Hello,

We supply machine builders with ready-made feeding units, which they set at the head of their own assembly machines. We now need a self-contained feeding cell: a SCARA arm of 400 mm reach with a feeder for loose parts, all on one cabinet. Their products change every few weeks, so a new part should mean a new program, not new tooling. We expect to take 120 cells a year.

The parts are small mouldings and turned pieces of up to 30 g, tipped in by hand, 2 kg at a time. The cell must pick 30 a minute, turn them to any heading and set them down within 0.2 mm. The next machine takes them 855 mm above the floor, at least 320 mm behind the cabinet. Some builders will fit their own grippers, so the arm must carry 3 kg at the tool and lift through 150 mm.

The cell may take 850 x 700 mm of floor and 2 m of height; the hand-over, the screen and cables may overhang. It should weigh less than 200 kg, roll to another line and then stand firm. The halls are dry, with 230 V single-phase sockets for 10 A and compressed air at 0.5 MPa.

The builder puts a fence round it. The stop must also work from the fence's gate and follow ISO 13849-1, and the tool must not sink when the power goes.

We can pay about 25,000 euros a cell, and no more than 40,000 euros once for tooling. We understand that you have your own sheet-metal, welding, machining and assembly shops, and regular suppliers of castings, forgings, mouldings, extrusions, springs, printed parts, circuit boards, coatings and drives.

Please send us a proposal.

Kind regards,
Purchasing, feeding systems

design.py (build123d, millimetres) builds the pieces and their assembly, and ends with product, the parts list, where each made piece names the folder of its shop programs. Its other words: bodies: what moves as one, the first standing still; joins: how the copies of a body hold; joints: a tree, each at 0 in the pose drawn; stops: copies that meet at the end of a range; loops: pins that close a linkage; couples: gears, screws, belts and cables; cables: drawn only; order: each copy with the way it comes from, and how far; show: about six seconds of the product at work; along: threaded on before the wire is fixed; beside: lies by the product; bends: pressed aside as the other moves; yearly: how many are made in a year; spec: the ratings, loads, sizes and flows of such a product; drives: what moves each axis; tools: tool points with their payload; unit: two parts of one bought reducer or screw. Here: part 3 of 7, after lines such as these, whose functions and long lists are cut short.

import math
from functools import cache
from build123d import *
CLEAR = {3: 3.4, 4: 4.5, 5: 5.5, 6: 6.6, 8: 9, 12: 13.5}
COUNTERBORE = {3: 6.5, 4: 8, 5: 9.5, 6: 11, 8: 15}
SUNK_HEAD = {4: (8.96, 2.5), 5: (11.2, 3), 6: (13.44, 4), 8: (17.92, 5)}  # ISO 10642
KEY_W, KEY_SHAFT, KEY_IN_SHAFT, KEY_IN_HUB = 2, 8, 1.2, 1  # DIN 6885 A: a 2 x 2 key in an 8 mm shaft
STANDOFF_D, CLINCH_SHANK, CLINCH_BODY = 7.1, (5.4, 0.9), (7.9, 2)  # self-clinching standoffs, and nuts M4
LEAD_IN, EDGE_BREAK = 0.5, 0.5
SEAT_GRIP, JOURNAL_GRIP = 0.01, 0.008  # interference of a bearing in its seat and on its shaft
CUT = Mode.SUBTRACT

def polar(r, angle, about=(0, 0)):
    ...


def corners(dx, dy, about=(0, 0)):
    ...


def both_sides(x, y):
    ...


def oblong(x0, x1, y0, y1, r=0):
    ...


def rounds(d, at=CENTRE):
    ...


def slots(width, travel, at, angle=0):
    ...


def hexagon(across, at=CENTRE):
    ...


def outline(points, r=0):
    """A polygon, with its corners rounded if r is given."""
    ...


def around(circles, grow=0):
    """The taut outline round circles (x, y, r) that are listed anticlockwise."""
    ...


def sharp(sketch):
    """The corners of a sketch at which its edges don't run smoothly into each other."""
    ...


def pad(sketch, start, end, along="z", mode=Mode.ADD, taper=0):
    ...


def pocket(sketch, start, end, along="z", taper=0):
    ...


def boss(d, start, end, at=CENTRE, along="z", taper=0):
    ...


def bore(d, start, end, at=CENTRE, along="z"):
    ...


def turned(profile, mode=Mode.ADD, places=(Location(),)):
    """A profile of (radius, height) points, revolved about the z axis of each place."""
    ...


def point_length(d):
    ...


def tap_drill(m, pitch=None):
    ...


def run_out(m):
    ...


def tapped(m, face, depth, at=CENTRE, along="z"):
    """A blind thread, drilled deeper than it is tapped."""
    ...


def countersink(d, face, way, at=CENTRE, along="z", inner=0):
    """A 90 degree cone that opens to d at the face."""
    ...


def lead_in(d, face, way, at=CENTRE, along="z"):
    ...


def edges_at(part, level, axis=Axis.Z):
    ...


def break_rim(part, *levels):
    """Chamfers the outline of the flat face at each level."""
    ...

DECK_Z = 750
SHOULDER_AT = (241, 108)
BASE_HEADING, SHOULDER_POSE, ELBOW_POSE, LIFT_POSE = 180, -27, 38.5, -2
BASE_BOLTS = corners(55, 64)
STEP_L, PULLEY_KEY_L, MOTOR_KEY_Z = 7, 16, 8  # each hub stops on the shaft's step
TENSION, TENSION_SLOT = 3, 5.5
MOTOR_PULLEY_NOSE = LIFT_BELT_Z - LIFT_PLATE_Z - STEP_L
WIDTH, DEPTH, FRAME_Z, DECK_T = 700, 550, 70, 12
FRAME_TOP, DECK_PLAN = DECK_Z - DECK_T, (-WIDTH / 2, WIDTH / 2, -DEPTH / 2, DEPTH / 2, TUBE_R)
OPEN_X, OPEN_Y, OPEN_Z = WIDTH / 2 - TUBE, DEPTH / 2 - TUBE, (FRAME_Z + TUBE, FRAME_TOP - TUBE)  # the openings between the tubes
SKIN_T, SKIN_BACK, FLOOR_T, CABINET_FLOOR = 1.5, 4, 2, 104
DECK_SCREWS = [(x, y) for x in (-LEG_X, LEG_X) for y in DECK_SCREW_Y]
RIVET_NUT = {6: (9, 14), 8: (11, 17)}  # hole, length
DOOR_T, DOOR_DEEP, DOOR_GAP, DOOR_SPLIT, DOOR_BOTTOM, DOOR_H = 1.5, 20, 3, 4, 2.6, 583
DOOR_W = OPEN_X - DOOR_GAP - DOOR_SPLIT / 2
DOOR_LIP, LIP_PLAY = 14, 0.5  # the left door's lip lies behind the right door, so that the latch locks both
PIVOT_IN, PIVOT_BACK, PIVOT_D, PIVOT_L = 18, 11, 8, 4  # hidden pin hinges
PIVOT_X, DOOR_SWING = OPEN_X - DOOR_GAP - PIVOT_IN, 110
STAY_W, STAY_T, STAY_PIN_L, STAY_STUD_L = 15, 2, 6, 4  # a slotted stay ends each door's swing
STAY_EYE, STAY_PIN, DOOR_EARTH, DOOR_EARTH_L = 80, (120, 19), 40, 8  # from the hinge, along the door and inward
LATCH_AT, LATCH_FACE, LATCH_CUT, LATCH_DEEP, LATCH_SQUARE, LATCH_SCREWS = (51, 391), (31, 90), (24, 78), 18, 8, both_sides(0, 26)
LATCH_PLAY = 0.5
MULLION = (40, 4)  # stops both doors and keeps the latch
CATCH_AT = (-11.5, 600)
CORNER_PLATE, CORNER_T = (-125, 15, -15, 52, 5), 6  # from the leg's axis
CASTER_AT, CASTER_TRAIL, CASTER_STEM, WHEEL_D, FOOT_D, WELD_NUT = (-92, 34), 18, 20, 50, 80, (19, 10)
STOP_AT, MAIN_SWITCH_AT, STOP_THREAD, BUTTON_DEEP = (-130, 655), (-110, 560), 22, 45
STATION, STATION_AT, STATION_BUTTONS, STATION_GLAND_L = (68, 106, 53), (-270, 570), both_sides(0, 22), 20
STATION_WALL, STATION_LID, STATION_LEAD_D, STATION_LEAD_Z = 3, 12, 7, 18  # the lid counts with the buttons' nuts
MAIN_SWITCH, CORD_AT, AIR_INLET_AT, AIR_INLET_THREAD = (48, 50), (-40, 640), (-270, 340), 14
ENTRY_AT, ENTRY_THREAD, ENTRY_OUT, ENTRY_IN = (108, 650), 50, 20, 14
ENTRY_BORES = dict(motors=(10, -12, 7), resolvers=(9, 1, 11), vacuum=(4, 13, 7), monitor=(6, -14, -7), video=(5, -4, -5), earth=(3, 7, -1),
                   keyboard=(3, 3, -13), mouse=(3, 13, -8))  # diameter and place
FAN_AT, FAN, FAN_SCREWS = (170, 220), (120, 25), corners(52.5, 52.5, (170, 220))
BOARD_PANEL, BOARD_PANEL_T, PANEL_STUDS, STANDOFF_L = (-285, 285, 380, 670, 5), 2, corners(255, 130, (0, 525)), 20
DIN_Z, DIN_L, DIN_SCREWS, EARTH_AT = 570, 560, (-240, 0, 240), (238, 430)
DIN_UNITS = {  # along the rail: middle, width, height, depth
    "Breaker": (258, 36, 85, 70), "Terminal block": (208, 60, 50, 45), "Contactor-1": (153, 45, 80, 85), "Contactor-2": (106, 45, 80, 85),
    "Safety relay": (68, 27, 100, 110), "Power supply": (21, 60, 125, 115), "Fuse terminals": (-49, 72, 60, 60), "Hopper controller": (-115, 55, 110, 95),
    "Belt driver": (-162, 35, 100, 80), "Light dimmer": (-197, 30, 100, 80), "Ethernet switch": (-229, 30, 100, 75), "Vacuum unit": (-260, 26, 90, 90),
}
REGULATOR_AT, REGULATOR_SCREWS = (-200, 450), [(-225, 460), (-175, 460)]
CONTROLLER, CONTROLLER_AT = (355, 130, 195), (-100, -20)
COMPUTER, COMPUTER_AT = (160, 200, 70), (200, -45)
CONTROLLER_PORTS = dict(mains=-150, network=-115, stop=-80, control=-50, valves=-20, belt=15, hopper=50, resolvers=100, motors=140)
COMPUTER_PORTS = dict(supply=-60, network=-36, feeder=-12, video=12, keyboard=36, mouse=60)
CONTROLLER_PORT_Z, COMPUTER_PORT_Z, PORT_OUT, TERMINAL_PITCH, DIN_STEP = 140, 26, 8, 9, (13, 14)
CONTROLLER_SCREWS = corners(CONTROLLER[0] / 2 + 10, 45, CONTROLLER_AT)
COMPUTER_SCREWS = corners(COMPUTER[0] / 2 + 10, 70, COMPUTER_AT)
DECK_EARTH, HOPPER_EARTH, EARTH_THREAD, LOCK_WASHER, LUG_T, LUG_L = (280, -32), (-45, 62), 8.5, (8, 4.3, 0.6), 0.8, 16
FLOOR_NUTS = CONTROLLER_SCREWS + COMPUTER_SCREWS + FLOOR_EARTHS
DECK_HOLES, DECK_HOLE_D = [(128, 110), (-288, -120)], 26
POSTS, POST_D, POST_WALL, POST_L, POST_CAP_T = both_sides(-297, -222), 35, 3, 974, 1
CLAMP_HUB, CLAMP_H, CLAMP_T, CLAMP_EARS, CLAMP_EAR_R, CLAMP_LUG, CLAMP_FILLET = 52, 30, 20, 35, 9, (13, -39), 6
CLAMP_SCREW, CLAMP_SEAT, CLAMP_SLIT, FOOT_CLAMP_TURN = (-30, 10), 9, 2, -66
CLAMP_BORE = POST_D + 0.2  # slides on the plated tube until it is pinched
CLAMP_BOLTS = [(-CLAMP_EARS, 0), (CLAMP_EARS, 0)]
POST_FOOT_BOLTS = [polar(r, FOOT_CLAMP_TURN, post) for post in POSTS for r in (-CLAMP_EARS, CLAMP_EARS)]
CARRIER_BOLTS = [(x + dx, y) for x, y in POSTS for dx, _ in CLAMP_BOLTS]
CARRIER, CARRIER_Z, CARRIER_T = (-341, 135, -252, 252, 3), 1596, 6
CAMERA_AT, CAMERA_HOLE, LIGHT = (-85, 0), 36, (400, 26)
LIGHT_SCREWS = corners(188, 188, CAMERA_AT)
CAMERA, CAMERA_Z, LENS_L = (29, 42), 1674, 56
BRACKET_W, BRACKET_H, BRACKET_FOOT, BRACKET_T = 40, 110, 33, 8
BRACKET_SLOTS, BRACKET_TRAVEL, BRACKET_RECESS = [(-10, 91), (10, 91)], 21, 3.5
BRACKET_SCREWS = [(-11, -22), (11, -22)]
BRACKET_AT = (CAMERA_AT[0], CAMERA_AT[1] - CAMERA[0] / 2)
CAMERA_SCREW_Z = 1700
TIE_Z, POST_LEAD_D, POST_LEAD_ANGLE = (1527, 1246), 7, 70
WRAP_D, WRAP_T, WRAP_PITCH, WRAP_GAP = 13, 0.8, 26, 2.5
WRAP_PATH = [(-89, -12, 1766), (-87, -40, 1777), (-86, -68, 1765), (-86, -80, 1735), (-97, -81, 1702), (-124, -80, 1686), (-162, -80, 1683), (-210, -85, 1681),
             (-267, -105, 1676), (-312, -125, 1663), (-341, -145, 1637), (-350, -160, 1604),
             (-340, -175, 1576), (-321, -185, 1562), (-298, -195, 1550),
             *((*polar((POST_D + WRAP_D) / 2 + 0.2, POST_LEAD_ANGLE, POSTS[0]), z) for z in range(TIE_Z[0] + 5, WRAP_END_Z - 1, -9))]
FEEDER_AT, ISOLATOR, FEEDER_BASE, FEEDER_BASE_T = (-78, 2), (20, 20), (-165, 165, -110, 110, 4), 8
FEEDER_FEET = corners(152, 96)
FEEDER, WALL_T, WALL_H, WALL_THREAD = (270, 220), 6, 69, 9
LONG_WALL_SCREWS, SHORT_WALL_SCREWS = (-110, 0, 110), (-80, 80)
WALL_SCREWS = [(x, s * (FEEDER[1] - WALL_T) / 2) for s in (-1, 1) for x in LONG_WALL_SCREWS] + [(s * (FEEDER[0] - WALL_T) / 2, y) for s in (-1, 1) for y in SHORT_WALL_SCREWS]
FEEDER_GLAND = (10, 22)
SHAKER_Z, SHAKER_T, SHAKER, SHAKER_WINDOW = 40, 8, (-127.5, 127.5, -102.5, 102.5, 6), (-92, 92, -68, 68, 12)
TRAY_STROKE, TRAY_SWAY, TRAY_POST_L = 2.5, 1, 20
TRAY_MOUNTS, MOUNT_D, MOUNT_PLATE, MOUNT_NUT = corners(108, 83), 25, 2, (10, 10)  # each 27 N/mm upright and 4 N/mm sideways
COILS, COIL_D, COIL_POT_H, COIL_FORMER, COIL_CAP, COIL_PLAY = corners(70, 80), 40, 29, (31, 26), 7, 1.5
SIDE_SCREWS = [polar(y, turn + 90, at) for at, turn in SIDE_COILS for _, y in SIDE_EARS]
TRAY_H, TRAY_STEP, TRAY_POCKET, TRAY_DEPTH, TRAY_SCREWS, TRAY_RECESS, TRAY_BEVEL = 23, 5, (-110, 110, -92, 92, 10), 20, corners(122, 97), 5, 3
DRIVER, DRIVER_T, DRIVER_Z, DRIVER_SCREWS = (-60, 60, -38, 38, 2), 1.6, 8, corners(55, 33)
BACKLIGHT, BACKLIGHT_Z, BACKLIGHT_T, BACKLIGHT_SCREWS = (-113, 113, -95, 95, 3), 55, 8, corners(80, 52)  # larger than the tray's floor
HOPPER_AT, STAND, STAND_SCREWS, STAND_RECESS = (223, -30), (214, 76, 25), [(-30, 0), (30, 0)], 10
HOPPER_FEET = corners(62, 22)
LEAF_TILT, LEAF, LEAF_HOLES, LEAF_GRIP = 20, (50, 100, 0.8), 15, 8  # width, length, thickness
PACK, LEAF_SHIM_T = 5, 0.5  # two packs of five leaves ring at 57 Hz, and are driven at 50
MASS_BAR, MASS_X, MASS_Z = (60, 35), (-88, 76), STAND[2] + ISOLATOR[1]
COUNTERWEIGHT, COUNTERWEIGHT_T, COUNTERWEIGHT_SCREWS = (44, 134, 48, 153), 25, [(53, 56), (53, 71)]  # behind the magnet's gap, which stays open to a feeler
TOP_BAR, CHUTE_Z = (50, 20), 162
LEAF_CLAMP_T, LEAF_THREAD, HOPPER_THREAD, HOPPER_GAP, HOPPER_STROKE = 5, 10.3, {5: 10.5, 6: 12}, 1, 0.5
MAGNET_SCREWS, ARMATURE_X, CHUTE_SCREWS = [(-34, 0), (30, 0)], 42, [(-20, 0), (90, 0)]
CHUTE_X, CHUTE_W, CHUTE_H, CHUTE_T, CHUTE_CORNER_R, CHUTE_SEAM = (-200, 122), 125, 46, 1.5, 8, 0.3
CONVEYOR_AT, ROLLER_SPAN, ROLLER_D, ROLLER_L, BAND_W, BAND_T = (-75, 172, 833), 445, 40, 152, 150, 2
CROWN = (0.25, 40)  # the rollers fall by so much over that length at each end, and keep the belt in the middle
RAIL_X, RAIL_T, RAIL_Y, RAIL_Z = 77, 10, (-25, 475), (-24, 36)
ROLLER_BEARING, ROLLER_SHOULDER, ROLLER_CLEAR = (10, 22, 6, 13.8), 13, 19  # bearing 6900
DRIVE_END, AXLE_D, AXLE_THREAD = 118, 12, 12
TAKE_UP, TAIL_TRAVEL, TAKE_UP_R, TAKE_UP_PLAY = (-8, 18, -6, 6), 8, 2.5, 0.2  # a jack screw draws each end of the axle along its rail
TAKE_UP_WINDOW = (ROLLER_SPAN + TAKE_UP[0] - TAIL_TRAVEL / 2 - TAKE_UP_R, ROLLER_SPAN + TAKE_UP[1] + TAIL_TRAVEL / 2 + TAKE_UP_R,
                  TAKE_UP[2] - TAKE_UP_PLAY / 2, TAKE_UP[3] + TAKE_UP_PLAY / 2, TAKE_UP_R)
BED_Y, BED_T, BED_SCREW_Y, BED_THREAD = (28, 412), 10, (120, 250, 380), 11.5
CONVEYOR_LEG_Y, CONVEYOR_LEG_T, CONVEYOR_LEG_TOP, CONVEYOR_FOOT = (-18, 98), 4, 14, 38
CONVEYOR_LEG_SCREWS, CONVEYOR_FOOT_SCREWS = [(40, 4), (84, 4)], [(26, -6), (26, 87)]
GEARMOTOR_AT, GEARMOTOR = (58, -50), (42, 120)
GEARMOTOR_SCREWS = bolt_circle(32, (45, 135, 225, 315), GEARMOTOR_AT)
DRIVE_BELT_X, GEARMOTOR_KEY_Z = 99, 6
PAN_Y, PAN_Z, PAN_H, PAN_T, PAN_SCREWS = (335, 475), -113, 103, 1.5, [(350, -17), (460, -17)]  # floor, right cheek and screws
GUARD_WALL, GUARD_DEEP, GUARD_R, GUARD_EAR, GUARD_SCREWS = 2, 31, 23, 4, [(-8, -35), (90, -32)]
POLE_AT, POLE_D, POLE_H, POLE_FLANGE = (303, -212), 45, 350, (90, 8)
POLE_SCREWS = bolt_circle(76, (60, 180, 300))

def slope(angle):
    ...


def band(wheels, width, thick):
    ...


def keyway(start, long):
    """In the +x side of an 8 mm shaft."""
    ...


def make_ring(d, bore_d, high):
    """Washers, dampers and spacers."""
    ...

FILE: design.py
@cache
def make_floor_sheet():
    with BuildPart() as p:
        pad(oblong(-OPEN_X, OPEN_X, -OPEN_Y, OPEN_Y), 0, FLOOR_T)
        bore(CLINCH_SHANK[0], 0, FLOOR_T, FLOOR_NUTS)
    return p.part


@cache
def make_mullion():
    with BuildPart() as p:
        pad(oblong(-MULLION[0] / 2, MULLION[0] / 2, *OPEN_Z), 0, MULLION[1])
        bore(4, 0, MULLION[1], [CATCH_AT])
    return p.part


def bent_flange(length, high, t, at=(0, 0), angle=0, parent=Location()):
    """A flange that rises by a bend of one thickness' radius. at: the middle of its outer edge; angle: the way it faces."""
    with BuildPart() as p:
        with BuildSketch(Plane.XZ) as section:
            with BuildLine():
                Polyline((-2 * t, t), (-2 * t, 0))
                RadiusArc((-2 * t, 0), (0, 2 * t), -2 * t)
                Polyline((0, 2 * t), (0, high), (-t, high), (-t, 2 * t))
                RadiusArc((-t, 2 * t), (-2 * t, t), t)
            make_face()
        extrude(amount=length / 2, both=True)
    add(p.part.moved(parent * Pos(*at) * Rot(0, 0, angle)))


DOOR_RELIEF, PIVOT_HOLE, PIVOT_ALONG = 3 * DOOR_T, PIVOT_D + 0.3, DOOR_W / 2 - PIVOT_IN
DOOR_EDGE = DOOR_H - 2 * DOOR_RELIEF
LEFT_MEETING, RIGHT_MEETING = DOOR_DEEP - 2 * DOOR_T, DOOR_DEEP - DOOR_T - LIP_PLAY  # heights of the flanges at which the doors meet


def door_flanges(meeting):
    ends = [(DOOR_W - 2 * DOOR_RELIEF, DOOR_DEEP, DOOR_T, (0, side * DOOR_H / 2), side * 90) for side in (1, -1)]
    return [*ends, (DOOR_EDGE, DOOR_DEEP, DOOR_T, (DOOR_W / 2, 0), 0), (DOOR_EDGE, meeting, DOOR_T, (-DOOR_W / 2, 0), 180)]


def door_face():
    x, y, t = DOOR_W / 2, DOOR_H / 2, DOOR_T
    return oblong(2 * t - x, x - 2 * t, DOOR_RELIEF - y, y - DOOR_RELIEF) + oblong(DOOR_RELIEF - x, x - DOOR_RELIEF, 2 * t - y, y - 2 * t)


DOOR_STUDS = [(PIVOT_ALONG - along, PIVOT_BACK) for along in (STAY_EYE, DOOR_EARTH)]


def door(down, meeting):
    """A pan of four flanges; its face lies on z = 0, the hinge is at +x, and y runs down (1) or up (-1)."""
    with BuildPart() as p:
        pad(door_face(), 0, DOOR_T)
        for flange in door_flanges(meeting):
            bent_flange(*flange)
        bore(PIVOT_HOLE, -DOOR_H / 2, DOOR_H / 2, [(PIVOT_ALONG, PIVOT_BACK)], "y")
        bore(STANDOFF_D, 0, down * DOOR_H / 2, DOOR_STUDS, "y")
    return p.part


DOOR_Z = OPEN_Z[0] + DOOR_BOTTOM + DOOR_H / 2
DOOR_X = (DOOR_SPLIT + DOOR_W) / 2
LATCH_IN_DOOR = (LATCH_AT[0] - DOOR_X, DOOR_Z - LATCH_AT[1])


@cache
def make_left_door():
    with BuildPart() as p:
        add(door(-1, LEFT_MEETING))
        bent_flange(DOOR_EDGE, DOOR_T + DOOR_LIP, DOOR_T, parent=Location(Plane((DOOR_T - DOOR_W / 2, 0, DOOR_DEEP), x_dir=(0, 0, 1), z_dir=(-1, 0, 0))))
    return p.part


def latch_opening():
    x, y = LATCH_IN_DOOR
    return oblong(x - LATCH_CUT[0] / 2, x + LATCH_CUT[0] / 2, y - LATCH_CUT[1] / 2, y + LATCH_CUT[1] / 2, 2)


@cache
def make_right_door():
    with BuildPart() as p:
        add(door(1, RIGHT_MEETING))
        pocket(latch_opening(), 0, DOOR_T)
    return p.part


def stay_reach(swing):
    """From the stay's eye on the door to its pin on the sill."""
    return math.dist(polar(STAY_EYE, -swing), STAY_PIN)


@cache
def make_door_stay():
    """The eye is at the origin; the slot's far end meets the pin when the door is wide open."""
    near, far = stay_reach(0) - 3, stay_reach(DOOR_SWING) - (PIVOT_HOLE - PIVOT_D) / 2
    with BuildPart() as p:
        pad(slots(STAY_W, far + 3, [((far + 3) / 2, 0)]), 0, STAY_T)
        bore(STANDOFF_D + 0.3, 0, STAY_T)
        pocket(slots(PIVOT_HOLE, far - near, [((near + far) / 2, 0)]), 0, STAY_T)
    return p.part


def moved(points, by, turn=0):
    return [polar(math.hypot(x, y), math.degrees(math.atan2(y, x)) + turn, by[:2]) for x, y in points]


CONVEYOR_BOLTS = moved([(side * (RAIL_X + RAIL_T + x), y) for side in (-1, 1) for x, y in CONVEYOR_FOOT_SCREWS], CONVEYOR_AT)
RISER_BOLTS = moved(BASE_BOLTS, SHOULDER_AT, BASE_HEADING)
DECK_TAPS = {8: POST_FOOT_BOLTS + moved(STAND_SCREWS, HOPPER_AT), 6: moved(FEEDER_FEET, FEEDER_AT) + moved(POLE_SCREWS, POLE_AT) + CONVEYOR_BOLTS, 4: [DECK_EARTH]}


@cache
def make_deck():
    with BuildPart() as p:
        pad(oblong(*DECK_PLAN), 0, DECK_T)
        break_rim(p, 0, DECK_T)
        bore(DECK_HOLE_D, 0, DECK_T, DECK_HOLES)
        bore(CLEAR[8], 0, DECK_T, DECK_SCREWS + RISER_BOLTS)
        countersink(SUNK_HEAD[8][0], DECK_T, -1, DECK_SCREWS)
        for m, at in DECK_TAPS.items():
            bore(m, 0, DECK_T, at)
    return p.part


@cache
def make_electrical_panel():
    with BuildPart() as p:
        pad(oblong(*BOARD_PANEL), 0, BOARD_PANEL_T)
        bore(CLEAR[5], 0, BOARD_PANEL_T, PANEL_STUDS)
        bore(CLINCH_SHANK[0], 0, BOARD_PANEL_T, PANEL_NUTS)
    return p.part


PANEL_NUTS = [*((x, DIN_Z) for x in DIN_SCREWS), EARTH_AT, *REGULATOR_SCREWS]


# ------------------------------------------------------------------ posts, light carrier and camera bracket
@cache
def make_post():
    return make_ring(POST_D, POST_D - 2 * POST_WALL, POST_L)

def clamp_outline():
    with BuildSketch() as s:
        add(around([circle for x, y in CLAMP_BOLTS for circle in ((0, 0, CLAMP_HUB / 2), (x, y, CLAMP_EAR_R))]))
        add(oblong(-CLAMP_LUG[0], CLAMP_LUG[0], CLAMP_LUG[1], 0, 2))
        fillet(sharp(s), CLAMP_FILLET)
    return s.sketch


@cache
def make_post_clamp():
    """Slit flange for a 35 mm post: two stand on the deck, two carry the light."""
    with BuildPart() as p:
        pad(clamp_outline(), 0, CLAMP_T)
        boss(CLAMP_HUB, CLAMP_T, CLAMP_H)
        bore(CLAMP_BORE, 0, CLAMP_H)
        lead_in(CLAMP_BORE, CLAMP_H, -1)
        bore(CLEAR[8], 0, CLAMP_T, CLAMP_BOLTS)
        pocket(oblong(-CLAMP_SLIT / 2, CLAMP_SLIT / 2, CLAMP_LUG[1], 0), 0, CLAMP_H)
        bore(COUNTERBORE[6], CLAMP_SEAT, CLAMP_HUB, [CLAMP_SCREW], "x")
        bore(CLEAR[6], 0, CLAMP_SEAT, [CLAMP_SCREW], "x")
        bore(6, -CLAMP_HUB, 0, [CLAMP_SCREW], "x")
    return p.part


def carrier_plate():
    with BuildPart() as p:
        pad(oblong(*CARRIER), 0, CARRIER_T)
        for d, at in ((POST_D + 1, POSTS), (CAMERA_HOLE, [CAMERA_AT]), (CLEAR[8], CARRIER_BOLTS), (CLEAR[4], LIGHT_SCREWS), (5, moved(BRACKET_SCREWS, BRACKET_AT))):
            bore(d, 0, CARRIER_T, at)
    return p.part


@cache
def make_light_carrier():
    with BuildPart() as p:
        add(carrier_plate())
        break_rim(p, 0, CARRIER_T)
    return p.part


BRACKET_SECTION = [(0, 0), (0, BRACKET_H), (-BRACKET_T, BRACKET_H), (-BRACKET_T, BRACKET_T), (-BRACKET_FOOT, BRACKET_T), (-BRACKET_FOOT, 0)]


@cache
def make_camera_bracket():
    """The camera lies against y = 0, and slides in the two sunk slots."""
    with BuildPart() as p:
        pad(outline(BRACKET_SECTION), -BRACKET_W / 2, BRACKET_W / 2, "x")
        pocket(slots(CLEAR[3], BRACKET_TRAVEL, BRACKET_SLOTS, 90), -BRACKET_T, 0, "y")
        pocket(slots(COUNTERBORE[4], BRACKET_TRAVEL, BRACKET_SLOTS, 90), -BRACKET_T, BRACKET_RECESS - BRACKET_T, "y")
        bore(CLEAR[5], 0, BRACKET_T, BRACKET_SCREWS)
    return p.part


# ------------------------------------------------------------------ tray feeder
@cache
def make_feeder_base():
    with BuildPart() as p:
        pad(oblong(*FEEDER_BASE), -FEEDER_BASE_T, 0)
        break_rim(p, -FEEDER_BASE_T, 0)
        for d, at in ((CLEAR[6], FEEDER_FEET), (CLEAR[3], WALL_SCREWS), (CLEAR[5], COILS + SIDE_SCREWS), (CLEAR[4], BACKLIGHT_SCREWS), (3, DRIVER_SCREWS), (6, TRAY_MOUNTS)):
            bore(d, -FEEDER_BASE_T, 0, at)
        countersink(SUNK_HEAD[6][0], 0, -1, FEEDER_FEET)
    return p.part


def feeder_wall(length, screws):
    """Stands on z = 0, along x."""
    with BuildPart() as p:
        pad(oblong(-length / 2, length / 2, -WALL_T / 2, WALL_T / 2), 0, WALL_H)
        tapped(3, 0, WALL_THREAD, [(x, 0) for x in screws])
    return p.part


@cache
def make_feeder_long_wall():
    return feeder_wall(FEEDER[0], LONG_WALL_SCREWS)


@cache
def make_feeder_left_wall():
    return feeder_wall(FEEDER[1] - 2 * WALL_T, SHORT_WALL_SCREWS)


@cache
def make_feeder_right_wall():
    with BuildPart() as p:
        add(make_feeder_left_wall())
        bore(16, -WALL_T, WALL_T, [FEEDER_GLAND], "y")
    return p.part


@cache
def make_shaker_frame():
    """Stands on four rubber mounts under the backlight, takes the six coils, and carries the tray on four posts."""
    with BuildPart() as p:
        pad(oblong(*SHAKER), 0, SHAKER_T)
        pocket(oblong(*SHAKER_WINDOW), 0, SHAKER_T)
        for d, at in ((CLEAR[6], TRAY_MOUNTS), (CLEAR[4], COILS + SIDE_SCREWS), (4, TRAY_SCREWS)):
            bore(d, 0, SHAKER_T, at)
    return p.part


TRAY_PLAN = (-FEEDER[0] / 2, FEEDER[0] / 2, -FEEDER[1] / 2, FEEDER[1] / 2, 2)


@cache
def make_tray():
    with BuildPart() as p:
        pad(oblong(*SHAKER), 0, TRAY_STEP)
        pad(oblong(*TRAY_PLAN), TRAY_STEP, TRAY_H)
        pocket(oblong(*TRAY_POCKET), TRAY_H - TRAY_DEPTH, TRAY_H)
        chamfer(edges_at(p, TRAY_H).filter_by(lambda e: abs(e.center().X) < TRAY_POCKET[1] + 1 and abs(e.center().Y) < TRAY_POCKET[3] + 1), TRAY_BEVEL)
        bore(CLEAR[4], 0, TRAY_H, TRAY_SCREWS)
        bore(COUNTERBORE[4], TRAY_H - TRAY_RECESS, TRAY_H, TRAY_SCREWS)
    return p.part


@cache
def make_coil_driver():
    with BuildPart() as p:
        pad(oblong(*DRIVER), 0, DRIVER_T)
        bore(3.2, 0, DRIVER_T, DRIVER_SCREWS)
    return p.part


# ------------------------------------------------------------------ hopper
@cache
def make_hopper_stand():
    with BuildPart() as p:
        pad(oblong(-STAND[0] / 2, STAND[0] / 2, -STAND[1] / 2, STAND[1] / 2), 0, STAND[2])
        bore(CLEAR[8], 0, STAND[2], STAND_SCREWS)
        bore(COUNTERBORE[8], STAND[2] - STAND_RECESS, STAND[2], STAND_SCREWS)
        tapped(6, STAND[2], -HOPPER_THREAD[6], HOPPER_FEET)
    return p.part


def leaf_x(end, z):
    """Where the slanted face of the front (0) or rear (1) leaf lies at that height."""
    return MASS_X[end] + (z - MASS_Z) * slope(LEAF_TILT)


LEAF_Z = CHUTE_Z - 5 - LEAF[1] * math.cos(math.radians(LEAF_TILT))


def leaf_frame(end):
    """On a leaf's inner face, at its lower edge: y runs up the leaf, z points outward."""
    out = Vector(1, 0, -slope(LEAF_TILT)) * (1 if end else -1)
    return Location(Plane((leaf_x(end, LEAF_Z), 0, LEAF_Z), x_dir=(0, 1 if end else -1, 0), z_dir=out))


def leaf_holes(top):
    return [(x, LEAF[1] - LEAF_GRIP if top else LEAF_GRIP) for x in (-LEAF_HOLES, LEAF_HOLES)]


def slanted_bar(section, z, top):
    """A bar whose ends are sawn to the leaves' slant and tapped for them."""
    wide, high = section
    pad(outline([(leaf_x(end, level), level) for end, level in ((0, z), (1, z), (1, z + high), (0, z + high))]), -wide / 2, wide / 2, "y")
    r, deep = tap_drill(5) / 2, LEAF_THREAD + run_out(5)
    turned([(0, 0), (2.5, 0), (2.5, -LEAF_THREAD), (r, -LEAF_THREAD), (r, -deep), (0, -deep - point_length(2 * r))], CUT,
           [leaf_frame(end) * Pos(*at) for end in (0, 1) for at in leaf_holes(top)])


@cache
def make_hopper_mass():
    with BuildPart() as p:
        slanted_bar(MASS_BAR, MASS_Z, False)
        bore(CLEAR[6], MASS_Z, MASS_Z + MASS_BAR[1], HOPPER_FEET)
        tapped(6, MASS_Z + MASS_BAR[1], -HOPPER_THREAD[6], MAGNET_SCREWS)
        tapped(4, MASS_BAR[0] / 2, -EARTH_THREAD, [HOPPER_EARTH], "y")
        for side in (-1, 1):
            tapped(6, side * MASS_BAR[0] / 2, -side * HOPPER_THREAD[6], COUNTERWEIGHT_SCREWS, "y")
    return p.part


@cache
def make_counterweight():
    with BuildPart() as p:
        pad(oblong(*COUNTERWEIGHT), 0, COUNTERWEIGHT_T, "y")
        bore(CLEAR[6], 0, COUNTERWEIGHT_T, COUNTERWEIGHT_SCREWS, "y")
    return p.part


@cache
def make_hopper_top_bar():
    with BuildPart() as p:
        slanted_bar(TOP_BAR, CHUTE_Z - TOP_BAR[1], True)
        tapped(5, CHUTE_Z, -HOPPER_THREAD[5], CHUTE_SCREWS)
        tapped(5, CHUTE_Z - TOP_BAR[1], HOPPER_THREAD[5], ARMATURE_SCREWS)
        bore(COUNTERBORE[6], CHUTE_Z - TOP_BAR[1], CHUTE_Z, MAGNET_SCREWS)
    return p.part


ARMATURE_SCREWS = both_sides(ARMATURE_X + 16, 12)


@cache
def make_leaf_spring():
    with BuildPart() as p:
        pad(oblong(-LEAF[0] / 2, LEAF[0] / 2, 0, LEAF[1], 2), 0, LEAF[2])
        bore(CLEAR[5], 0, LEAF[2], leaf_holes(False) + leaf_holes(True))
    return p.part


def leaf_strip(thick):
    with BuildPart() as p:
        pad(oblong(-LEAF[0] / 2, LEAF[0] / 2, 0, 2 * LEAF_GRIP, 2), 0, thick)
        bore(CLEAR[5], 0, thick, leaf_holes(False))
    return p.part


@cache
def make_leaf_clamp():
    return leaf_strip(LEAF_CLAMP_T)


@cache
def make_leaf_shim():
    """Keeps the leaves of a pack from rubbing."""
    return leaf_strip(LEAF_SHIM_T)


CHUTE_SIDE_END, CHUTE_WALL_Z = CHUTE_X[1] - 3 * CHUTE_T, 3 * CHUTE_T
CHUTE_FLANGES = [(CHUTE_SIDE_END - CHUTE_X[0], ((CHUTE_X[0] + CHUTE_SIDE_END) / 2, side * CHUTE_W / 2), side * 90) for side in (-1, 1)] + [(CHUTE_W - 6 * CHUTE_T,
    (CHUTE_X[1], 0), 0)]


def chute_floor():
    (x0, x1), y, t = CHUTE_X, CHUTE_W / 2, CHUTE_T
    return oblong(x0, CHUTE_SIDE_END, 2 * t - y, y - 2 * t) + oblong(x0, x1 - 2 * t, 3 * t - y, y - 3 * t)


def chute_side():
    """A side above its bend: round at the mouth, and lapping the back so that no part falls out there."""
    with BuildSketch() as s:
        add(oblong(*CHUTE_X, CHUTE_WALL_Z, CHUTE_H))
        fillet(s.vertices().group_by(Axis.Y)[-1].sort_by(Axis.X)[0], CHUTE_CORNER_R)
    return s.sketch


def chute_back():
    half = CHUTE_W / 2 - CHUTE_T - CHUTE_SEAM
    return oblong(-half, half, CHUTE_WALL_Z, CHUTE_H)


@cache
def make_chute():
    with BuildPart() as p:
        pad(chute_floor(), 0, CHUTE_T)
        for length, at, angle in CHUTE_FLANGES:
            bent_flange(length, CHUTE_WALL_Z, CHUTE_T, at, angle)
        for side in (-1, 1):
            pad(chute_side(), side * CHUTE_W / 2, side * (CHUTE_W / 2 - CHUTE_T), "y")
        pad(chute_back(), CHUTE_X[1], CHUTE_X[1] - CHUTE_T, "x")
        bore(CLEAR[5], 0, CHUTE_T, CHUTE_SCREWS)
    return p.part


# ------------------------------------------------------------------ conveyor
BED_SCREWS = [(y, (ROLLER_D - BED_T) / 2) for y in BED_SCREW_Y]


def conveyor_rail(side):
    """A flat bar with the drive roller's bearing seat and the window for a take-up block; side: -1 left, 1 right."""
    inner, outer = side * RAIL_X, side * (RAIL_X + RAIL_T)
    with BuildPart() as p:
        pad(oblong(*RAIL_Y, *RAIL_Z), inner, outer, "x")
        chamfer(p.faces().filter_by(Axis.X).edges(), EDGE_BREAK)
        bore(ROLLER_CLEAR, inner, outer, along="x")
        bore(ROLLER_BEARING[1] - SEAT_GRIP, inner, inner + side * ROLLER_BEARING[2], along="x")
        lead_in(ROLLER_BEARING[1], inner, side, along="x")
        pocket(oblong(*TAKE_UP_WINDOW), inner, outer, "x")
        bore(CLEAR[4], TAKE_UP_WINDOW[1], RAIL_Y[1], [((inner + outer) / 2, 0)], "y")
        bore(CLEAR[4], inner, outer, BED_SCREWS, "x")
        countersink(SUNK_HEAD[4][0], outer, -side, BED_SCREWS, "x")
        bore(6, inner, outer, CONVEYOR_LEG_SCREWS, "x")
        bore(4, inner, outer, PAN_SCREWS, "x")
    return p.part


@cache
def make_left_rail():
    return conveyor_rail(-1)


@cache
def make_right_rail():
    return conveyor_rail(1)


@cache
def make_take_up_block():
    """Screwed to the axle's end, and tapped for the jack screw."""
    with BuildPart() as p:
        pad(oblong(*TAKE_UP), -RAIL_T / 2, RAIL_T / 2, "x")
        bore(CLEAR[6], -RAIL_T / 2, RAIL_T / 2, along="x")
        bore(4, 0, TAKE_UP[1], along="y")
    return p.part


@cache
def make_belt_bed():
    with BuildPart() as p:
        pad(oblong(-RAIL_X, RAIL_X, *BED_Y), ROLLER_D / 2 - BED_T, ROLLER_D / 2)
        for side in (-1, 1):
            tapped(4, side * RAIL_X, -side * BED_THREAD, BED_SCREWS, "x")
    return p.part


def crown():
    """One end of a roller's face."""
    return [(ROLLER_D / 2, ROLLER_L / 2 - CROWN[1]), (ROLLER_D / 2 - CROWN[0], ROLLER_L / 2)]


def drive_roller_profile():
    half, neck, journal, end = ROLLER_L / 2, ROLLER_SHOULDER / 2, (ROLLER_BEARING[0] + JOURNAL_GRIP) / 2, RAIL_X + ROLLER_BEARING[2] + 1
    side = [*crown(), (neck, half), (neck, RAIL_X), (journal, RAIL_X), (journal, end - LEAD_IN), (journal - LEAD_IN, end)]
    stub, step, stop = KEY_SHAFT / 2 - 0.01, ROLLER_BEARING[0] / 2 - 0.05, DRIVE_BELT_X - MOTOR_PULLEY_NOSE
    return [*((x, -z) for x, z in side[::-1]), *side[:-1], (step, end), (step, stop), (stub, stop), (stub, DRIVE_END - LEAD_IN), (stub - LEAD_IN, DRIVE_END)]


@cache
def make_drive_roller():
    profile = drive_roller_profile()
    with BuildPart() as p:
        turned([(0, profile[0][1]), *profile, (0, DRIVE_END)])
        keyway(DRIVE_BELT_X, PULLEY_KEY_L)
    return p.part


def tail_roller_profile():
    half, seat_r = ROLLER_L / 2, (ROLLER_BEARING[1] - SEAT_GRIP) / 2
    end = [(seat_r + LEAD_IN, half), (seat_r, half - LEAD_IN), (seat_r, half - ROLLER_BEARING[2]), (ROLLER_CLEAR / 2, half - ROLLER_BEARING[2])]
    return [*((x, -z) for x, z in crown()[::-1]), *crown()], [*end, *((x, -z) for x, z in end[::-1])]


@cache
def make_tail_roller():
    with BuildPart() as p:
        turned(sum(tail_roller_profile(), []))
    return p.part


def tail_axle_profile():
    journal, shoulder = (ROLLER_BEARING[0] + JOURNAL_GRIP) / 2, ROLLER_L / 2 - ROLLER_BEARING[2]
    side = [(AXLE_D / 2, shoulder), (journal, shoulder), (journal, RAIL_X - 0.3), (journal - 0.3, RAIL_X)]
    return [*((x, -z) for x, z in side[::-1]), *side]


@cache
def make_tail_axle():
    with BuildPart() as p:
        turned([(0, -RAIL_X), *tail_axle_profile(), (0, RAIL_X)])
        for side in (-1, 1):
            tapped(6, side * RAIL_X, -side * AXLE_THREAD)
    return p.part


CONVEYOR_LEG_Z = DECK_Z - CONVEYOR_AT[2]


def on_conveyor_leg(points):
    return [(y, z - CONVEYOR_LEG_Z) for y, z in points]


def conveyor_foot(side):
    return oblong(side * 2 * CONVEYOR_LEG_T, side * CONVEYOR_FOOT, *CONVEYOR_LEG_Y) - slots(CLEAR[6], TENSION, [(side * x, y) for x, y in CONVEYOR_FOOT_SCREWS], 90)


def conveyor_upright(side):
    y0, y1 = CONVEYOR_LEG_Y
    return y1 - y0, CONVEYOR_LEG_TOP - CONVEYOR_LEG_Z, CONVEYOR_LEG_T, (0, (y0 + y1) / 2), 90 + side * 90


def conveyor_leg(side):
    """An angle of sheet: its upright lies on x = 0, its foot on z = 0 and points outward. It slides in four slots, which tensions the drive belt."""
    with BuildPart() as p:
        pad(conveyor_foot(side), 0, CONVEYOR_LEG_T)
        bent_flange(*conveyor_upright(side))
        pocket(slots(CLEAR[6], TENSION, on_conveyor_leg(CONVEYOR_LEG_SCREWS)), 0, side * CONVEYOR_LEG_T, "x")
        for d, at in conveyor_leg_holes(side):
            bore(d, 0, side * CONVEYOR_LEG_T, on_conveyor_leg(at), "x")
    return p.part


def conveyor_leg_holes(side):
    """The right leg also carries the gear motor and the guard."""
    return [(14, [(0, 0)]), (20, [GEARMOTOR_AT]), (CLEAR[4], GEARMOTOR_SCREWS), (4, GUARD_SCREWS)] * (side > 0)


@cache
def make_left_conveyor_leg():
    return conveyor_leg(-1)


@cache
def make_right_conveyor_leg():
    return conveyor_leg(1)


PAN_X = RAIL_X + RAIL_T + PAN_T
PAN_FLOOR = (2 * PAN_T - PAN_X, PAN_X - 2 * PAN_T, *PAN_Y)
PAN_CHEEKS = [(PAN_Y[1] - PAN_Y[0], PAN_H, PAN_T, (side * PAN_X, sum(PAN_Y) / 2), 90 - side * 90) for side in (1, -1)]


@cache
def make_tail_pan():
    """Hangs under the belt's overhanging end: it covers the return run, and catches parts that cling to it."""
    with BuildPart() as p:
        pad(oblong(*PAN_FLOOR), 0, PAN_T)
        for cheek in PAN_CHEEKS:
            bent_flange(*cheek)
        bore(CLEAR[4], -PAN_X, PAN_X, moved(PAN_SCREWS, (0, -PAN_Z)), "x")
    return p.part


@cache
def make_belt_guard():
    """Covers the conveyor's drive belt"""
    plan = [(0, 0, GUARD_R), (*GEARMOTOR_AT, GUARD_R)]
    with BuildPart() as p:
        pad(around(plan), 0, GUARD_DEEP)
        for x, y in GUARD_SCREWS:
            pad(around([(x, y, 5), (GEARMOTOR_AT[0] / 2, GEARMOTOR_AT[1] / 2, 5)]), 0, GUARD_EAR)
        pocket(around(plan, -GUARD_WALL), 0, GUARD_DEEP - GUARD_WALL)
        bore(CLEAR[4], 0, GUARD_EAR, GUARD_SCREWS)
    return p.part


# ------------------------------------------------------------------ the cell's bought units
@cache
def make_rivet_nut(m):
    """M6 has a flat head, M8 a sunk one."""
    d, long = RIVET_NUT[m]
    head = [(d / 2, 0), (d / 2 + 2, 0), (d / 2 + 2, 1), (m / 2, 1)] if m == 6 else [(d / 2, -1), (d / 2 + 1, 0), (m / 2, 0)]
    with BuildPart() as p:
        turned([(m / 2, -long), (d / 2, -long), *head])
    return p.part


@cache
def make_shoulder_screw(long):
    """z = 0 is the shoulder's end."""
    with BuildPart() as p:
        boss(6, -9.5, 0)
        boss(PIVOT_D - 0.03, 0, long)
        boss(13, long, long + 5.5)
        pocket(hexagon(4), long + 5.5, long + 2)
    return p.part


LATCH_CAM_Z = DOOR_DEEP + MULLION[1] + LATCH_PLAY
LATCH_DRIVE = oblong(-LATCH_SQUARE / 2, LATCH_SQUARE / 2, -LATCH_SQUARE / 2, LATCH_SQUARE / 2)


@cache
def make_latch():
    """Flush latch; z = 0 is the door's face, +z points inward."""
    w, h = LATCH_FACE[0] / 2, LATCH_FACE[1] / 2
    with BuildPart() as p:
        pad(oblong(-w, w, -h, h, 2), 0, -3, taper=15)
        pad(oblong(0.15 - LATCH_CUT[0] / 2, LATCH_CUT[0] / 2 - 0.15, 0.15 - LATCH_CUT[1] / 2, LATCH_CUT[1] / 2 - 0.15, 2), 0, LATCH_DEEP)
        pocket(oblong(-9, 9, -30, 30, 1.5), -3, -1)
        pocket(oblong(-7.5, 7.5, 14, 28, 1.5), -1, 2)
        bore(12.05, -1, LATCH_DEEP)
        bore(4, LATCH_DEEP - 8, LATCH_DEEP, LATCH_SCREWS)
    return p.part


@cache
def make_latch_spindle():
    with BuildPart() as p:
        boss(12, -1, LATCH_CAM_Z)
        boss(16, -3, -1)
        boss(16, LATCH_DEEP, LATCH_CAM_Z)
        pocket(oblong(-1, 1, -4, 4), -3, 0)
        pad(LATCH_DRIVE, LATCH_CAM_Z, LATCH_CAM_Z + 2.8)
        bore(5, LATCH_CAM_Z - 7, LATCH_CAM_Z + 3)
    return p.part


@cache
def make_latch_tongue():
    """Its bevelled edges ride up behind the mullion and draw the door in."""
    plan, back = around([(0, 0, 9), (-38, 0, 7)]), LATCH_CAM_Z + 3
    with BuildPart() as p:
        pad(plan, back, back - 1.5)
        pad(plan, back - 1.5, LATCH_CAM_Z, taper=60)
        pocket(LATCH_DRIVE, LATCH_CAM_Z, back)
    return p.part


@cache
def make_latch_yoke():
    """Two screws draw it against the back of the door."""
    half = LATCH_CUT[0] / 2 + 0.5
    with BuildPart() as p:
        pad(oblong(-half - 1.5, half + 1.5, DOOR_T, LATCH_DEEP + 1.5) - oblong(-half, half, 0, LATCH_DEEP), -34, 34, "y")
        bore(17, LATCH_DEEP, LATCH_DEEP + 2)
        bore(CLEAR[4], LATCH_DEEP, LATCH_DEEP + 2, LATCH_SCREWS)
    return p.part


@cache
def make_door_magnet():
    with BuildPart() as p:
        boss(12, 0, DOOR_DEEP - DOOR_T)
        boss(4, -4, 0)
    return p.part


FOOT_PLATE_Z = FRAME_Z - CORNER_T


@cache
def make_foot_pad():
    with BuildPart() as p:
        r = FOOT_D / 2
        turned([(0, 0), (r, 0), (r, 7), (r - 4, 11), (14, 18), (0, 18)])
    return p.part


@cache
def make_foot_stud():
    with BuildPart() as p:
        boss(24, 18, 20)
        pad(hexagon(17), 20, 28)
        boss(12, 28, 100)
    return p.part


WHEEL_AT = (-CASTER_TRAIL, WHEEL_D / 2 + 1 - FOOT_PLATE_Z)


@cache
def make_caster_fork():
    """z = 0 bears on the corner plate; the wheel trails toward -y, and is just off the floor."""
    with BuildPart() as p:
        boss(12, 0, CASTER_STEM)
        pad(hexagon(19), -4, 0)
        boss(42, -11, -4)
        for side in (-1, 1):
            pad(outline([(15, -9), (-15, -9), (WHEEL_AT[0] - 9, WHEEL_AT[1] - 2), (WHEEL_AT[0], WHEEL_AT[1] - 9), (WHEEL_AT[0] + 10, WHEEL_AT[1] - 2)], 2),
                side * 11, side * 13, "x")
        boss(8, -15, 15, [WHEEL_AT], "x")
    return p.part


@cache
def make_caster_wheel():
    with BuildPart() as p:
        boss(WHEEL_D, -10, 10, [WHEEL_AT], "x")
        fillet(p.edges().filter_by(GeomType.CIRCLE), 4)
        bore(8, -10, 10, [WHEEL_AT], "x")
    return p.part


@cache
def make_grommet(hole, wall, proud, blind=False):
    """Its lip snaps out behind the wall."""
    with BuildPart() as p:
        r = hole / 2
        turned([(r - 2.5, -wall - 3), (r - 0.5, -wall - 3), (r + 0.8, -wall), (r, -wall), (r, 0), (r + 4, 0), (r + 4, proud - 1), (r + 2, proud), (r - 2.5, proud)])
        if blind:
            boss(hole, proud - 2, proud)
    return p.part


@cache
def make_entry_gland():
    """Split gland: the plugs needn't pass it, and its rubber insert grips each cable."""
    r = ENTRY_THREAD / 2
    with BuildPart() as p:
        turned([(0, -ENTRY_IN), (r, -ENTRY_IN), (r, 0), (r + 4, 0), (r + 4, ENTRY_OUT - 3), (r + 1, ENTRY_OUT), (0, ENTRY_OUT)])
        for d, *at in ENTRY_BORES.values():
            bore(d, -ENTRY_IN, ENTRY_OUT, [tuple(at)])
    return p.part


@cache
def make_air_inlet():
    """Bulkhead union: the works' air hose outside, a 6 mm tube inside."""
    with BuildPart() as p:
        boss(AIR_INLET_THREAD, -14, 0)
        pad(hexagon(17), 0, 5)
        boss(12, -20, 14)
        bore(4, -20, 14)
        bore(6, -20, -6)
        bore(6, 0, 14)
    return p.part


@cache
def make_cable_gland():
    with BuildPart() as p:
        boss(16, -8, 0)
        pad(hexagon(19), 0, 3.5)
        turned([(0, 3.5), (7.6, 3.5), (7.6, 5.5), (10.6, 5.5), (10.6, 19), (10, 20), (7.6, 25), (0, 25)])
        bore(9, -8, 25)
    return p.part


@cache
def make_hex_nut(m, across, high):
    """Lock nuts and weld nuts."""
    with BuildPart() as p:
        pad(hexagon(across), 0, high)
        bore(m, 0, high)
    return p.part


@cache
def make_earth_lug():
    """Ring terminal, M4; its wire leaves along +x."""
    with BuildPart() as p:
        pad(rounds(8) + oblong(0, LUG_L / 2 + 1, -2, 2), 0, LUG_T)
        boss(4, LUG_L / 2, LUG_L, [(0, 2)], "x")
        bore(LOCK_WASHER[1], 0, LUG_T)
    return p.part


@cache
def make_post_cap():
    """Three ribs bend against the tube's bore."""
    r = POST_D / 2 - POST_WALL + 0.02
    with BuildPart() as p:
        ribs = [point for z in (-3, -6, -9) for point in ((r - 1, z), (r, z), (r, z - 0.8), (r - 1, z - 1.8))]
        turned([(0, POST_CAP_T), (POST_D / 2 - 1, POST_CAP_T), (POST_D / 2, 0), (r - 1, 0), *ribs, (r - 1, -12), (r - 2.5, -12), (r - 2.5, -1), (0, -1)])
    return p.part


@cache
def make_stop_button():
    with BuildPart() as p:
        turned([(0, -BUTTON_DEEP), (STOP_THREAD / 2, -BUTTON_DEEP), (STOP_THREAD / 2, 0), (15, 0), (15, 9), (9, 9), (9, 18), (20, 20), (20, 27), (13, 32), (0, 33)])
    return p.part


@cache
def make_reset_button():
    with BuildPart() as p:
        turned([(0, -BUTTON_DEEP), (STOP_THREAD / 2, -BUTTON_DEEP), (STOP_THREAD / 2, 0), (15, 0), (15, 9), (12, 9), (12, 7), (0, 7)])
    return p.part


@cache
def make_station():
    """One gland takes its lead; the other, for that of the gate's switch, comes plugged."""
    wide, long, high = STATION
    with BuildPart() as p:
        pad(oblong(-wide / 2, wide / 2, -long / 2, long / 2, 6), 0, high)
        fillet(edges_at(p, high), 3)
        boss(19, -long / 2 - STATION_GLAND_L, long / 2 + STATION_GLAND_L, [(0, STATION_LEAD_Z)], "y")
        pocket(oblong(STATION_WALL - wide / 2, wide / 2 - STATION_WALL, STATION_WALL - long / 2, long / 2 - STATION_WALL, 3), STATION_WALL, high - STATION_LID)
        bore(STOP_THREAD, high, high - STATION_LID, STATION_BUTTONS)
        bore(STATION_LEAD_D, -long / 2 - STATION_GLAND_L, 0, [(0, STATION_LEAD_Z)], "y")
    return p.part


@cache
def make_main_switch():
    """z = 0 lies against the inside of the wall."""
    half = MAIN_SWITCH[0] / 2
    with BuildPart() as p:
        pad(oblong(-half, half, -half, half, 4), -MAIN_SWITCH[1], 0)
        boss(STOP_THREAD, 0, 11)
    return p.part


@cache
def make_main_switch_knob():
    with BuildPart() as p:
        boss(MAIN_SWITCH[0] + 6, 0, 16)
        pad(oblong(-5, 5, -22, 22, 4), 16, 30, taper=4)
        bore(STOP_THREAD, 0, 12)
        bore(6, -5, 5, [(12, 23)], "x")
    return p.part


@cache
def make_fan():
    half = FAN[0] / 2
    with BuildPart() as p:
        pad(oblong(-half, half, -half, half, 6), 0, FAN[1])
        bore(FAN[0] - 6, 0, FAN[1])
        boss(42, 0, FAN[1] - 2)
        pad(oblong(-half, half, -2, 2) + oblong(-2, 2, -half, half), 0, 3)
        for k in range(7):
            add(Solid.make_box(34, 24, 1.5).moved(Rot(0, 0, 360 * k / 7) * Pos(17, 0, 14) * Rot(35, 0, 0) * Pos(0, -12, 0)))
        bore(4, 0, FAN[1], corners(52.5, 52.5))
    return p.part


@cache
def make_din_rail():
    """Top-hat rail, 35 x 7.5, EN 60715."""
    half = [(13.5, 0), (13.5, 6.5), (17.5, 6.5), (17.5, 7.5), (12.5, 7.5), (12.5, 1)]
    with BuildPart() as p:
        pad(outline(half + [(-y, z) for y, z in half[::-1]]), -DIN_L / 2, DIN_L / 2, "x")
        bore(CLEAR[4], 0, 1, [(x, 0) for x in DIN_SCREWS])
    return p.part


def terminals(name, side):
    _, wide, high, _ = DIN_UNITS[name]
    count = wide // TERMINAL_PITCH
    return [((k - (count - 1) / 2) * TERMINAL_PITCH, side * (high - DIN_STEP[0]) / 2) for k in range(count)]


@cache
def make_din_unit(name):
    """A case that snaps on the rail by two sprung hooks, with a row of terminals on the step above and below its nose."""
    _, wide, high, deep = DIN_UNITS[name]
    x, y, step = wide / 2, high / 2, deep - DIN_STEP[1]
    with BuildPart() as p:
        pad(oblong(-x, x, -y, y, 1), 4.5, step)
        pad(oblong(-x, x, DIN_STEP[0] - y, y - DIN_STEP[0], 1), step, deep)
        pocket(outline([(-17.8, 4.5), (17.8, 4.5), (16.9, 6.1), (16.9, 6.5), (17.5, 6.5), (17.5, 7.5), (-17.5, 7.5), (-17.5, 6.5), (-16.9, 6.5), (-16.9, 6.1)]), -x, x, "x")
        for side in (-1, 1):
            pocket(oblong(side * 16.5, side * 17.5, 7.5, 22) + oblong(side * 19, side * 20.5, 4.5, 22), -x, x, "x")
            bore(3.5, step, step - 3, terminals(name, side))
    return p.part


@cache
def make_regulator():
    with BuildPart() as p:
        pad(oblong(-32, 32, -4, 20, 2), 0, 2)
        pad(oblong(-20, 20, -20, 20, 4), 2, 42)
        boss(30, 20, 45, [(0, 24)], "y")
        boss(34, -75, -20, [(0, 24)], "y")
        boss(32, 42, 54)
        bore(CLEAR[4], 0, 2, moved(REGULATOR_SCREWS, (-REGULATOR_AT[0], -REGULATOR_AT[1])))
    return p.part


def floor_unit(size, screws, at):
    x, y = size[0] / 2, size[1] / 2
    pad(oblong(-x, x, -y, y, 3), 0, size[2])
    pad(oblong(-x - 18, x + 18, 10 - y, y - 10, 3), 0, 2)
    bore(CLEAR[4], 0, 2, moved(screws, (-at[0], -at[1])))

@cache
def make_robot_controller():
    """Connectors and vents are on its -y face."""
    with BuildPart() as p:
        floor_unit(CONTROLLER, CONTROLLER_SCREWS, CONTROLLER_AT)
        face = -CONTROLLER[1] / 2
        for x in CONTROLLER_PORTS.values():
            pad(oblong(x - 9, x + 9, CONTROLLER_PORT_Z - 30, CONTROLLER_PORT_Z + 30, 2), face, face - PORT_OUT, "y")
        pocket(slots(4, 200, [(0, z) for z in range(25, 80, 10)]), face, face + 2, "y")
    return p.part


@cache
def make_vision_computer():
    with BuildPart() as p:
        floor_unit(COMPUTER, COMPUTER_SCREWS, COMPUTER_AT)
        for x in range(-66, 67, 12):
            pocket(oblong(x - 4, x + 4, -COMPUTER[1], COMPUTER[1]), COMPUTER[2] - 12, COMPUTER[2])
        for x in COMPUTER_PORTS.values():
            pad(oblong(x - 9, x + 9, COMPUTER_PORT_Z - 8, COMPUTER_PORT_Z + 8, 1), COMPUTER[1] / 2, COMPUTER[1] / 2 + PORT_OUT, "y")
    return p.part


@cache
def make_light_frame():
    """z = 0 lies under the carrier."""
    half, high = LIGHT[0] / 2, LIGHT[1]
    with BuildPart() as p:
        pad(oblong(-half, half, -half, half, 1), -high, 0)
        pocket(oblong(-half - 1, half + 1, -half - 1, half + 1) - oblong(3 - half, half - 3, 3 - half, half - 3), 4 - high, -5)
        pocket(oblong(6 - half, half - 6, 6 - half, half - 6) - rounds(66), -high, 4 - high)
        pocket(oblong(4 - half, half - 4, 4 - half, half - 4) - rounds(66), 2 - high, 4 - high)
        bore(60, -high, 0)
        bore(4, 0, -9, moved(LIGHT_SCREWS, (-CAMERA_AT[0], -CAMERA_AT[1])))
    return p.part


@cache
def make_light_diffuser():
    """Its rim lies in the frame's groove."""
    half, high = LIGHT[0] / 2 - 6, LIGHT[1]
    with BuildPart() as p:
        pad(oblong(-half, half, -half, half) - rounds(66), -high - 1, 4 - high)
        pad(oblong(-half - 2, half + 2, -half - 2, half + 2) - rounds(66), 2 - high, 4 - high)
    return p.part


CAMERA_HOLES = [(x, CAMERA_SCREW_Z - CAMERA_Z) for x, _ in BRACKET_SLOTS]


@cache
def make_camera():
    """z = 0 is the C-mount's flange (1 inch x 32); its two plugs stand on top."""
    half = CAMERA[0] / 2
    with BuildPart() as p:
        pad(oblong(-half, half, -half, half, 2), 0, CAMERA[1])
        pad(oblong(-13, 3, -7, 7, 2), CAMERA[1], CAMERA[1] + 22)
        boss(9, CAMERA[1], CAMERA[1] + 20, [(8.5, 0)])
        bore(25.4, 0, 6)
        bore(3, -half, 5 - half, CAMERA_HOLES, "y")
    return p.part


@cache
def make_lens():
    with BuildPart() as p:
        turned([(0, 4), (12.7, 4), (12.7, 0), (14, 0), (14, -14), (13, -14), (13, -18), (14, -18), (14, -34), (13, -34), (13, -38), (14, -38), (14, -LENS_L),
                (11, -LENS_L), (10, 3 - LENS_L), (0, 3 - LENS_L)])
    return p.part


@cache
def make_cable_tie(tail, lead_d):
    """Round the post and the lead beside it."""
    loop = [(0, 0, POST_D / 2), (*polar((POST_D + lead_d) / 2, POST_LEAD_ANGLE), lead_d / 2)]
    with BuildPart() as p:
        add(band(loop, 3.6, 1.1))
        pad(oblong(-3, 3, -POST_D / 2 - 5, -POST_D / 2 - 0.5), -0.7, 4.3)
        pad(oblong(0, tail, -POST_D / 2 - 3.5, -POST_D / 2 - 2.4), 0.3, 3.3)
    return p.part


@cache
def make_spiral_wrap():
    """One band, wound left-handed along the leads from the camera to the front post."""
    path, steps, aside = Spline(*WRAP_PATH), 12, Vector(1, -1, 1)

    def section(turn):
        places = [(turn * WRAP_PITCH + share * (WRAP_PITCH - WRAP_GAP)) / path.length for share in (0, 0.5, 1)]
        first, middle, last = (Plane(path @ u, (path % u).cross(aside), path % u).from_local_coords(polar(WRAP_D / 2, -360 * turn)) for u in places)
        plane = Plane(first, last - first, (last - first).cross(middle - path @ places[1]))
        rim = [plane.to_local_coords(p) for p in (first, middle, last)]
        outer, inner = ([plane.from_local_coords((p.X, p.Y - depth)) for p in rim] for depth in (0, WRAP_T))
        return Wire([Edge.make_spline(outer), Edge.make_line(outer[2], inner[2]), Edge.make_spline(inner[::-1]), Edge.make_line(inner[0], outer[0])])

    sections = [section(k / steps) for k in range(int(steps * (path.length / WRAP_PITCH - 1)) + 1)]
    turns = [face for k in range(0, len(sections) - 1, steps) for face in Shell.make_loft(sections[k : k + steps + 1]).faces()]
    with BuildPart() as p:
        add(Solid(Shell([Face(sections[0]), *turns, Face(sections[-1])])))
    return p.part


@cache
def make_isolator():
    """Rubber mount, an M6 stud below and an M6 thread above."""
    with BuildPart() as p:
        boss(ISOLATOR[0], 0, ISOLATOR[1])
        boss(6, -10, 0)
        bore(6, ISOLATOR[1] - 12, ISOLATOR[1])
    return p.part


@cache
def make_mount_foot():
    """The lower end of a tray mount: a plate with an M6 stud, bonded to the rubber."""
    with BuildPart() as p:
        boss(MOUNT_D, 0, MOUNT_PLATE)
        boss(6, -FEEDER_BASE_T, 0)
    return p.part


@cache
def make_mount_rubber():
    with BuildPart() as p:
        boss(MOUNT_D, MOUNT_PLATE, SHAKER_Z - MOUNT_PLATE)
        bore(MOUNT_NUT[0], SHAKER_Z - MOUNT_NUT[1] - 1, SHAKER_Z)
    return p.part


@cache
def make_mount_cap():
    """The upper end: a plate with an M6 nut."""
    with BuildPart() as p:
        boss(MOUNT_D, SHAKER_Z - MOUNT_PLATE, SHAKER_Z)
        boss(MOUNT_NUT[0], SHAKER_Z - MOUNT_NUT[1] - 1, SHAKER_Z)
        bore(6, SHAKER_Z - MOUNT_NUT[1], SHAKER_Z)
    return p.part


COIL_END, COIL_CAP_Z = 2 * TRAY_STROKE + 6, SHAKER_Z - COIL_CAP


@cache
def make_coil_magnet():
    """Its gap is wide enough for the tray's sideways throw."""
    with BuildPart() as p:
        boss(COIL_D, 0, COIL_POT_H)
        pocket(rounds(COIL_FORMER[0] + 2 * COIL_PLAY) - rounds(COIL_FORMER[1] - 2 * COIL_PLAY), COIL_END - 2 * TRAY_STROKE, COIL_POT_H)
        bore(5, 0, 10)
    return p.part
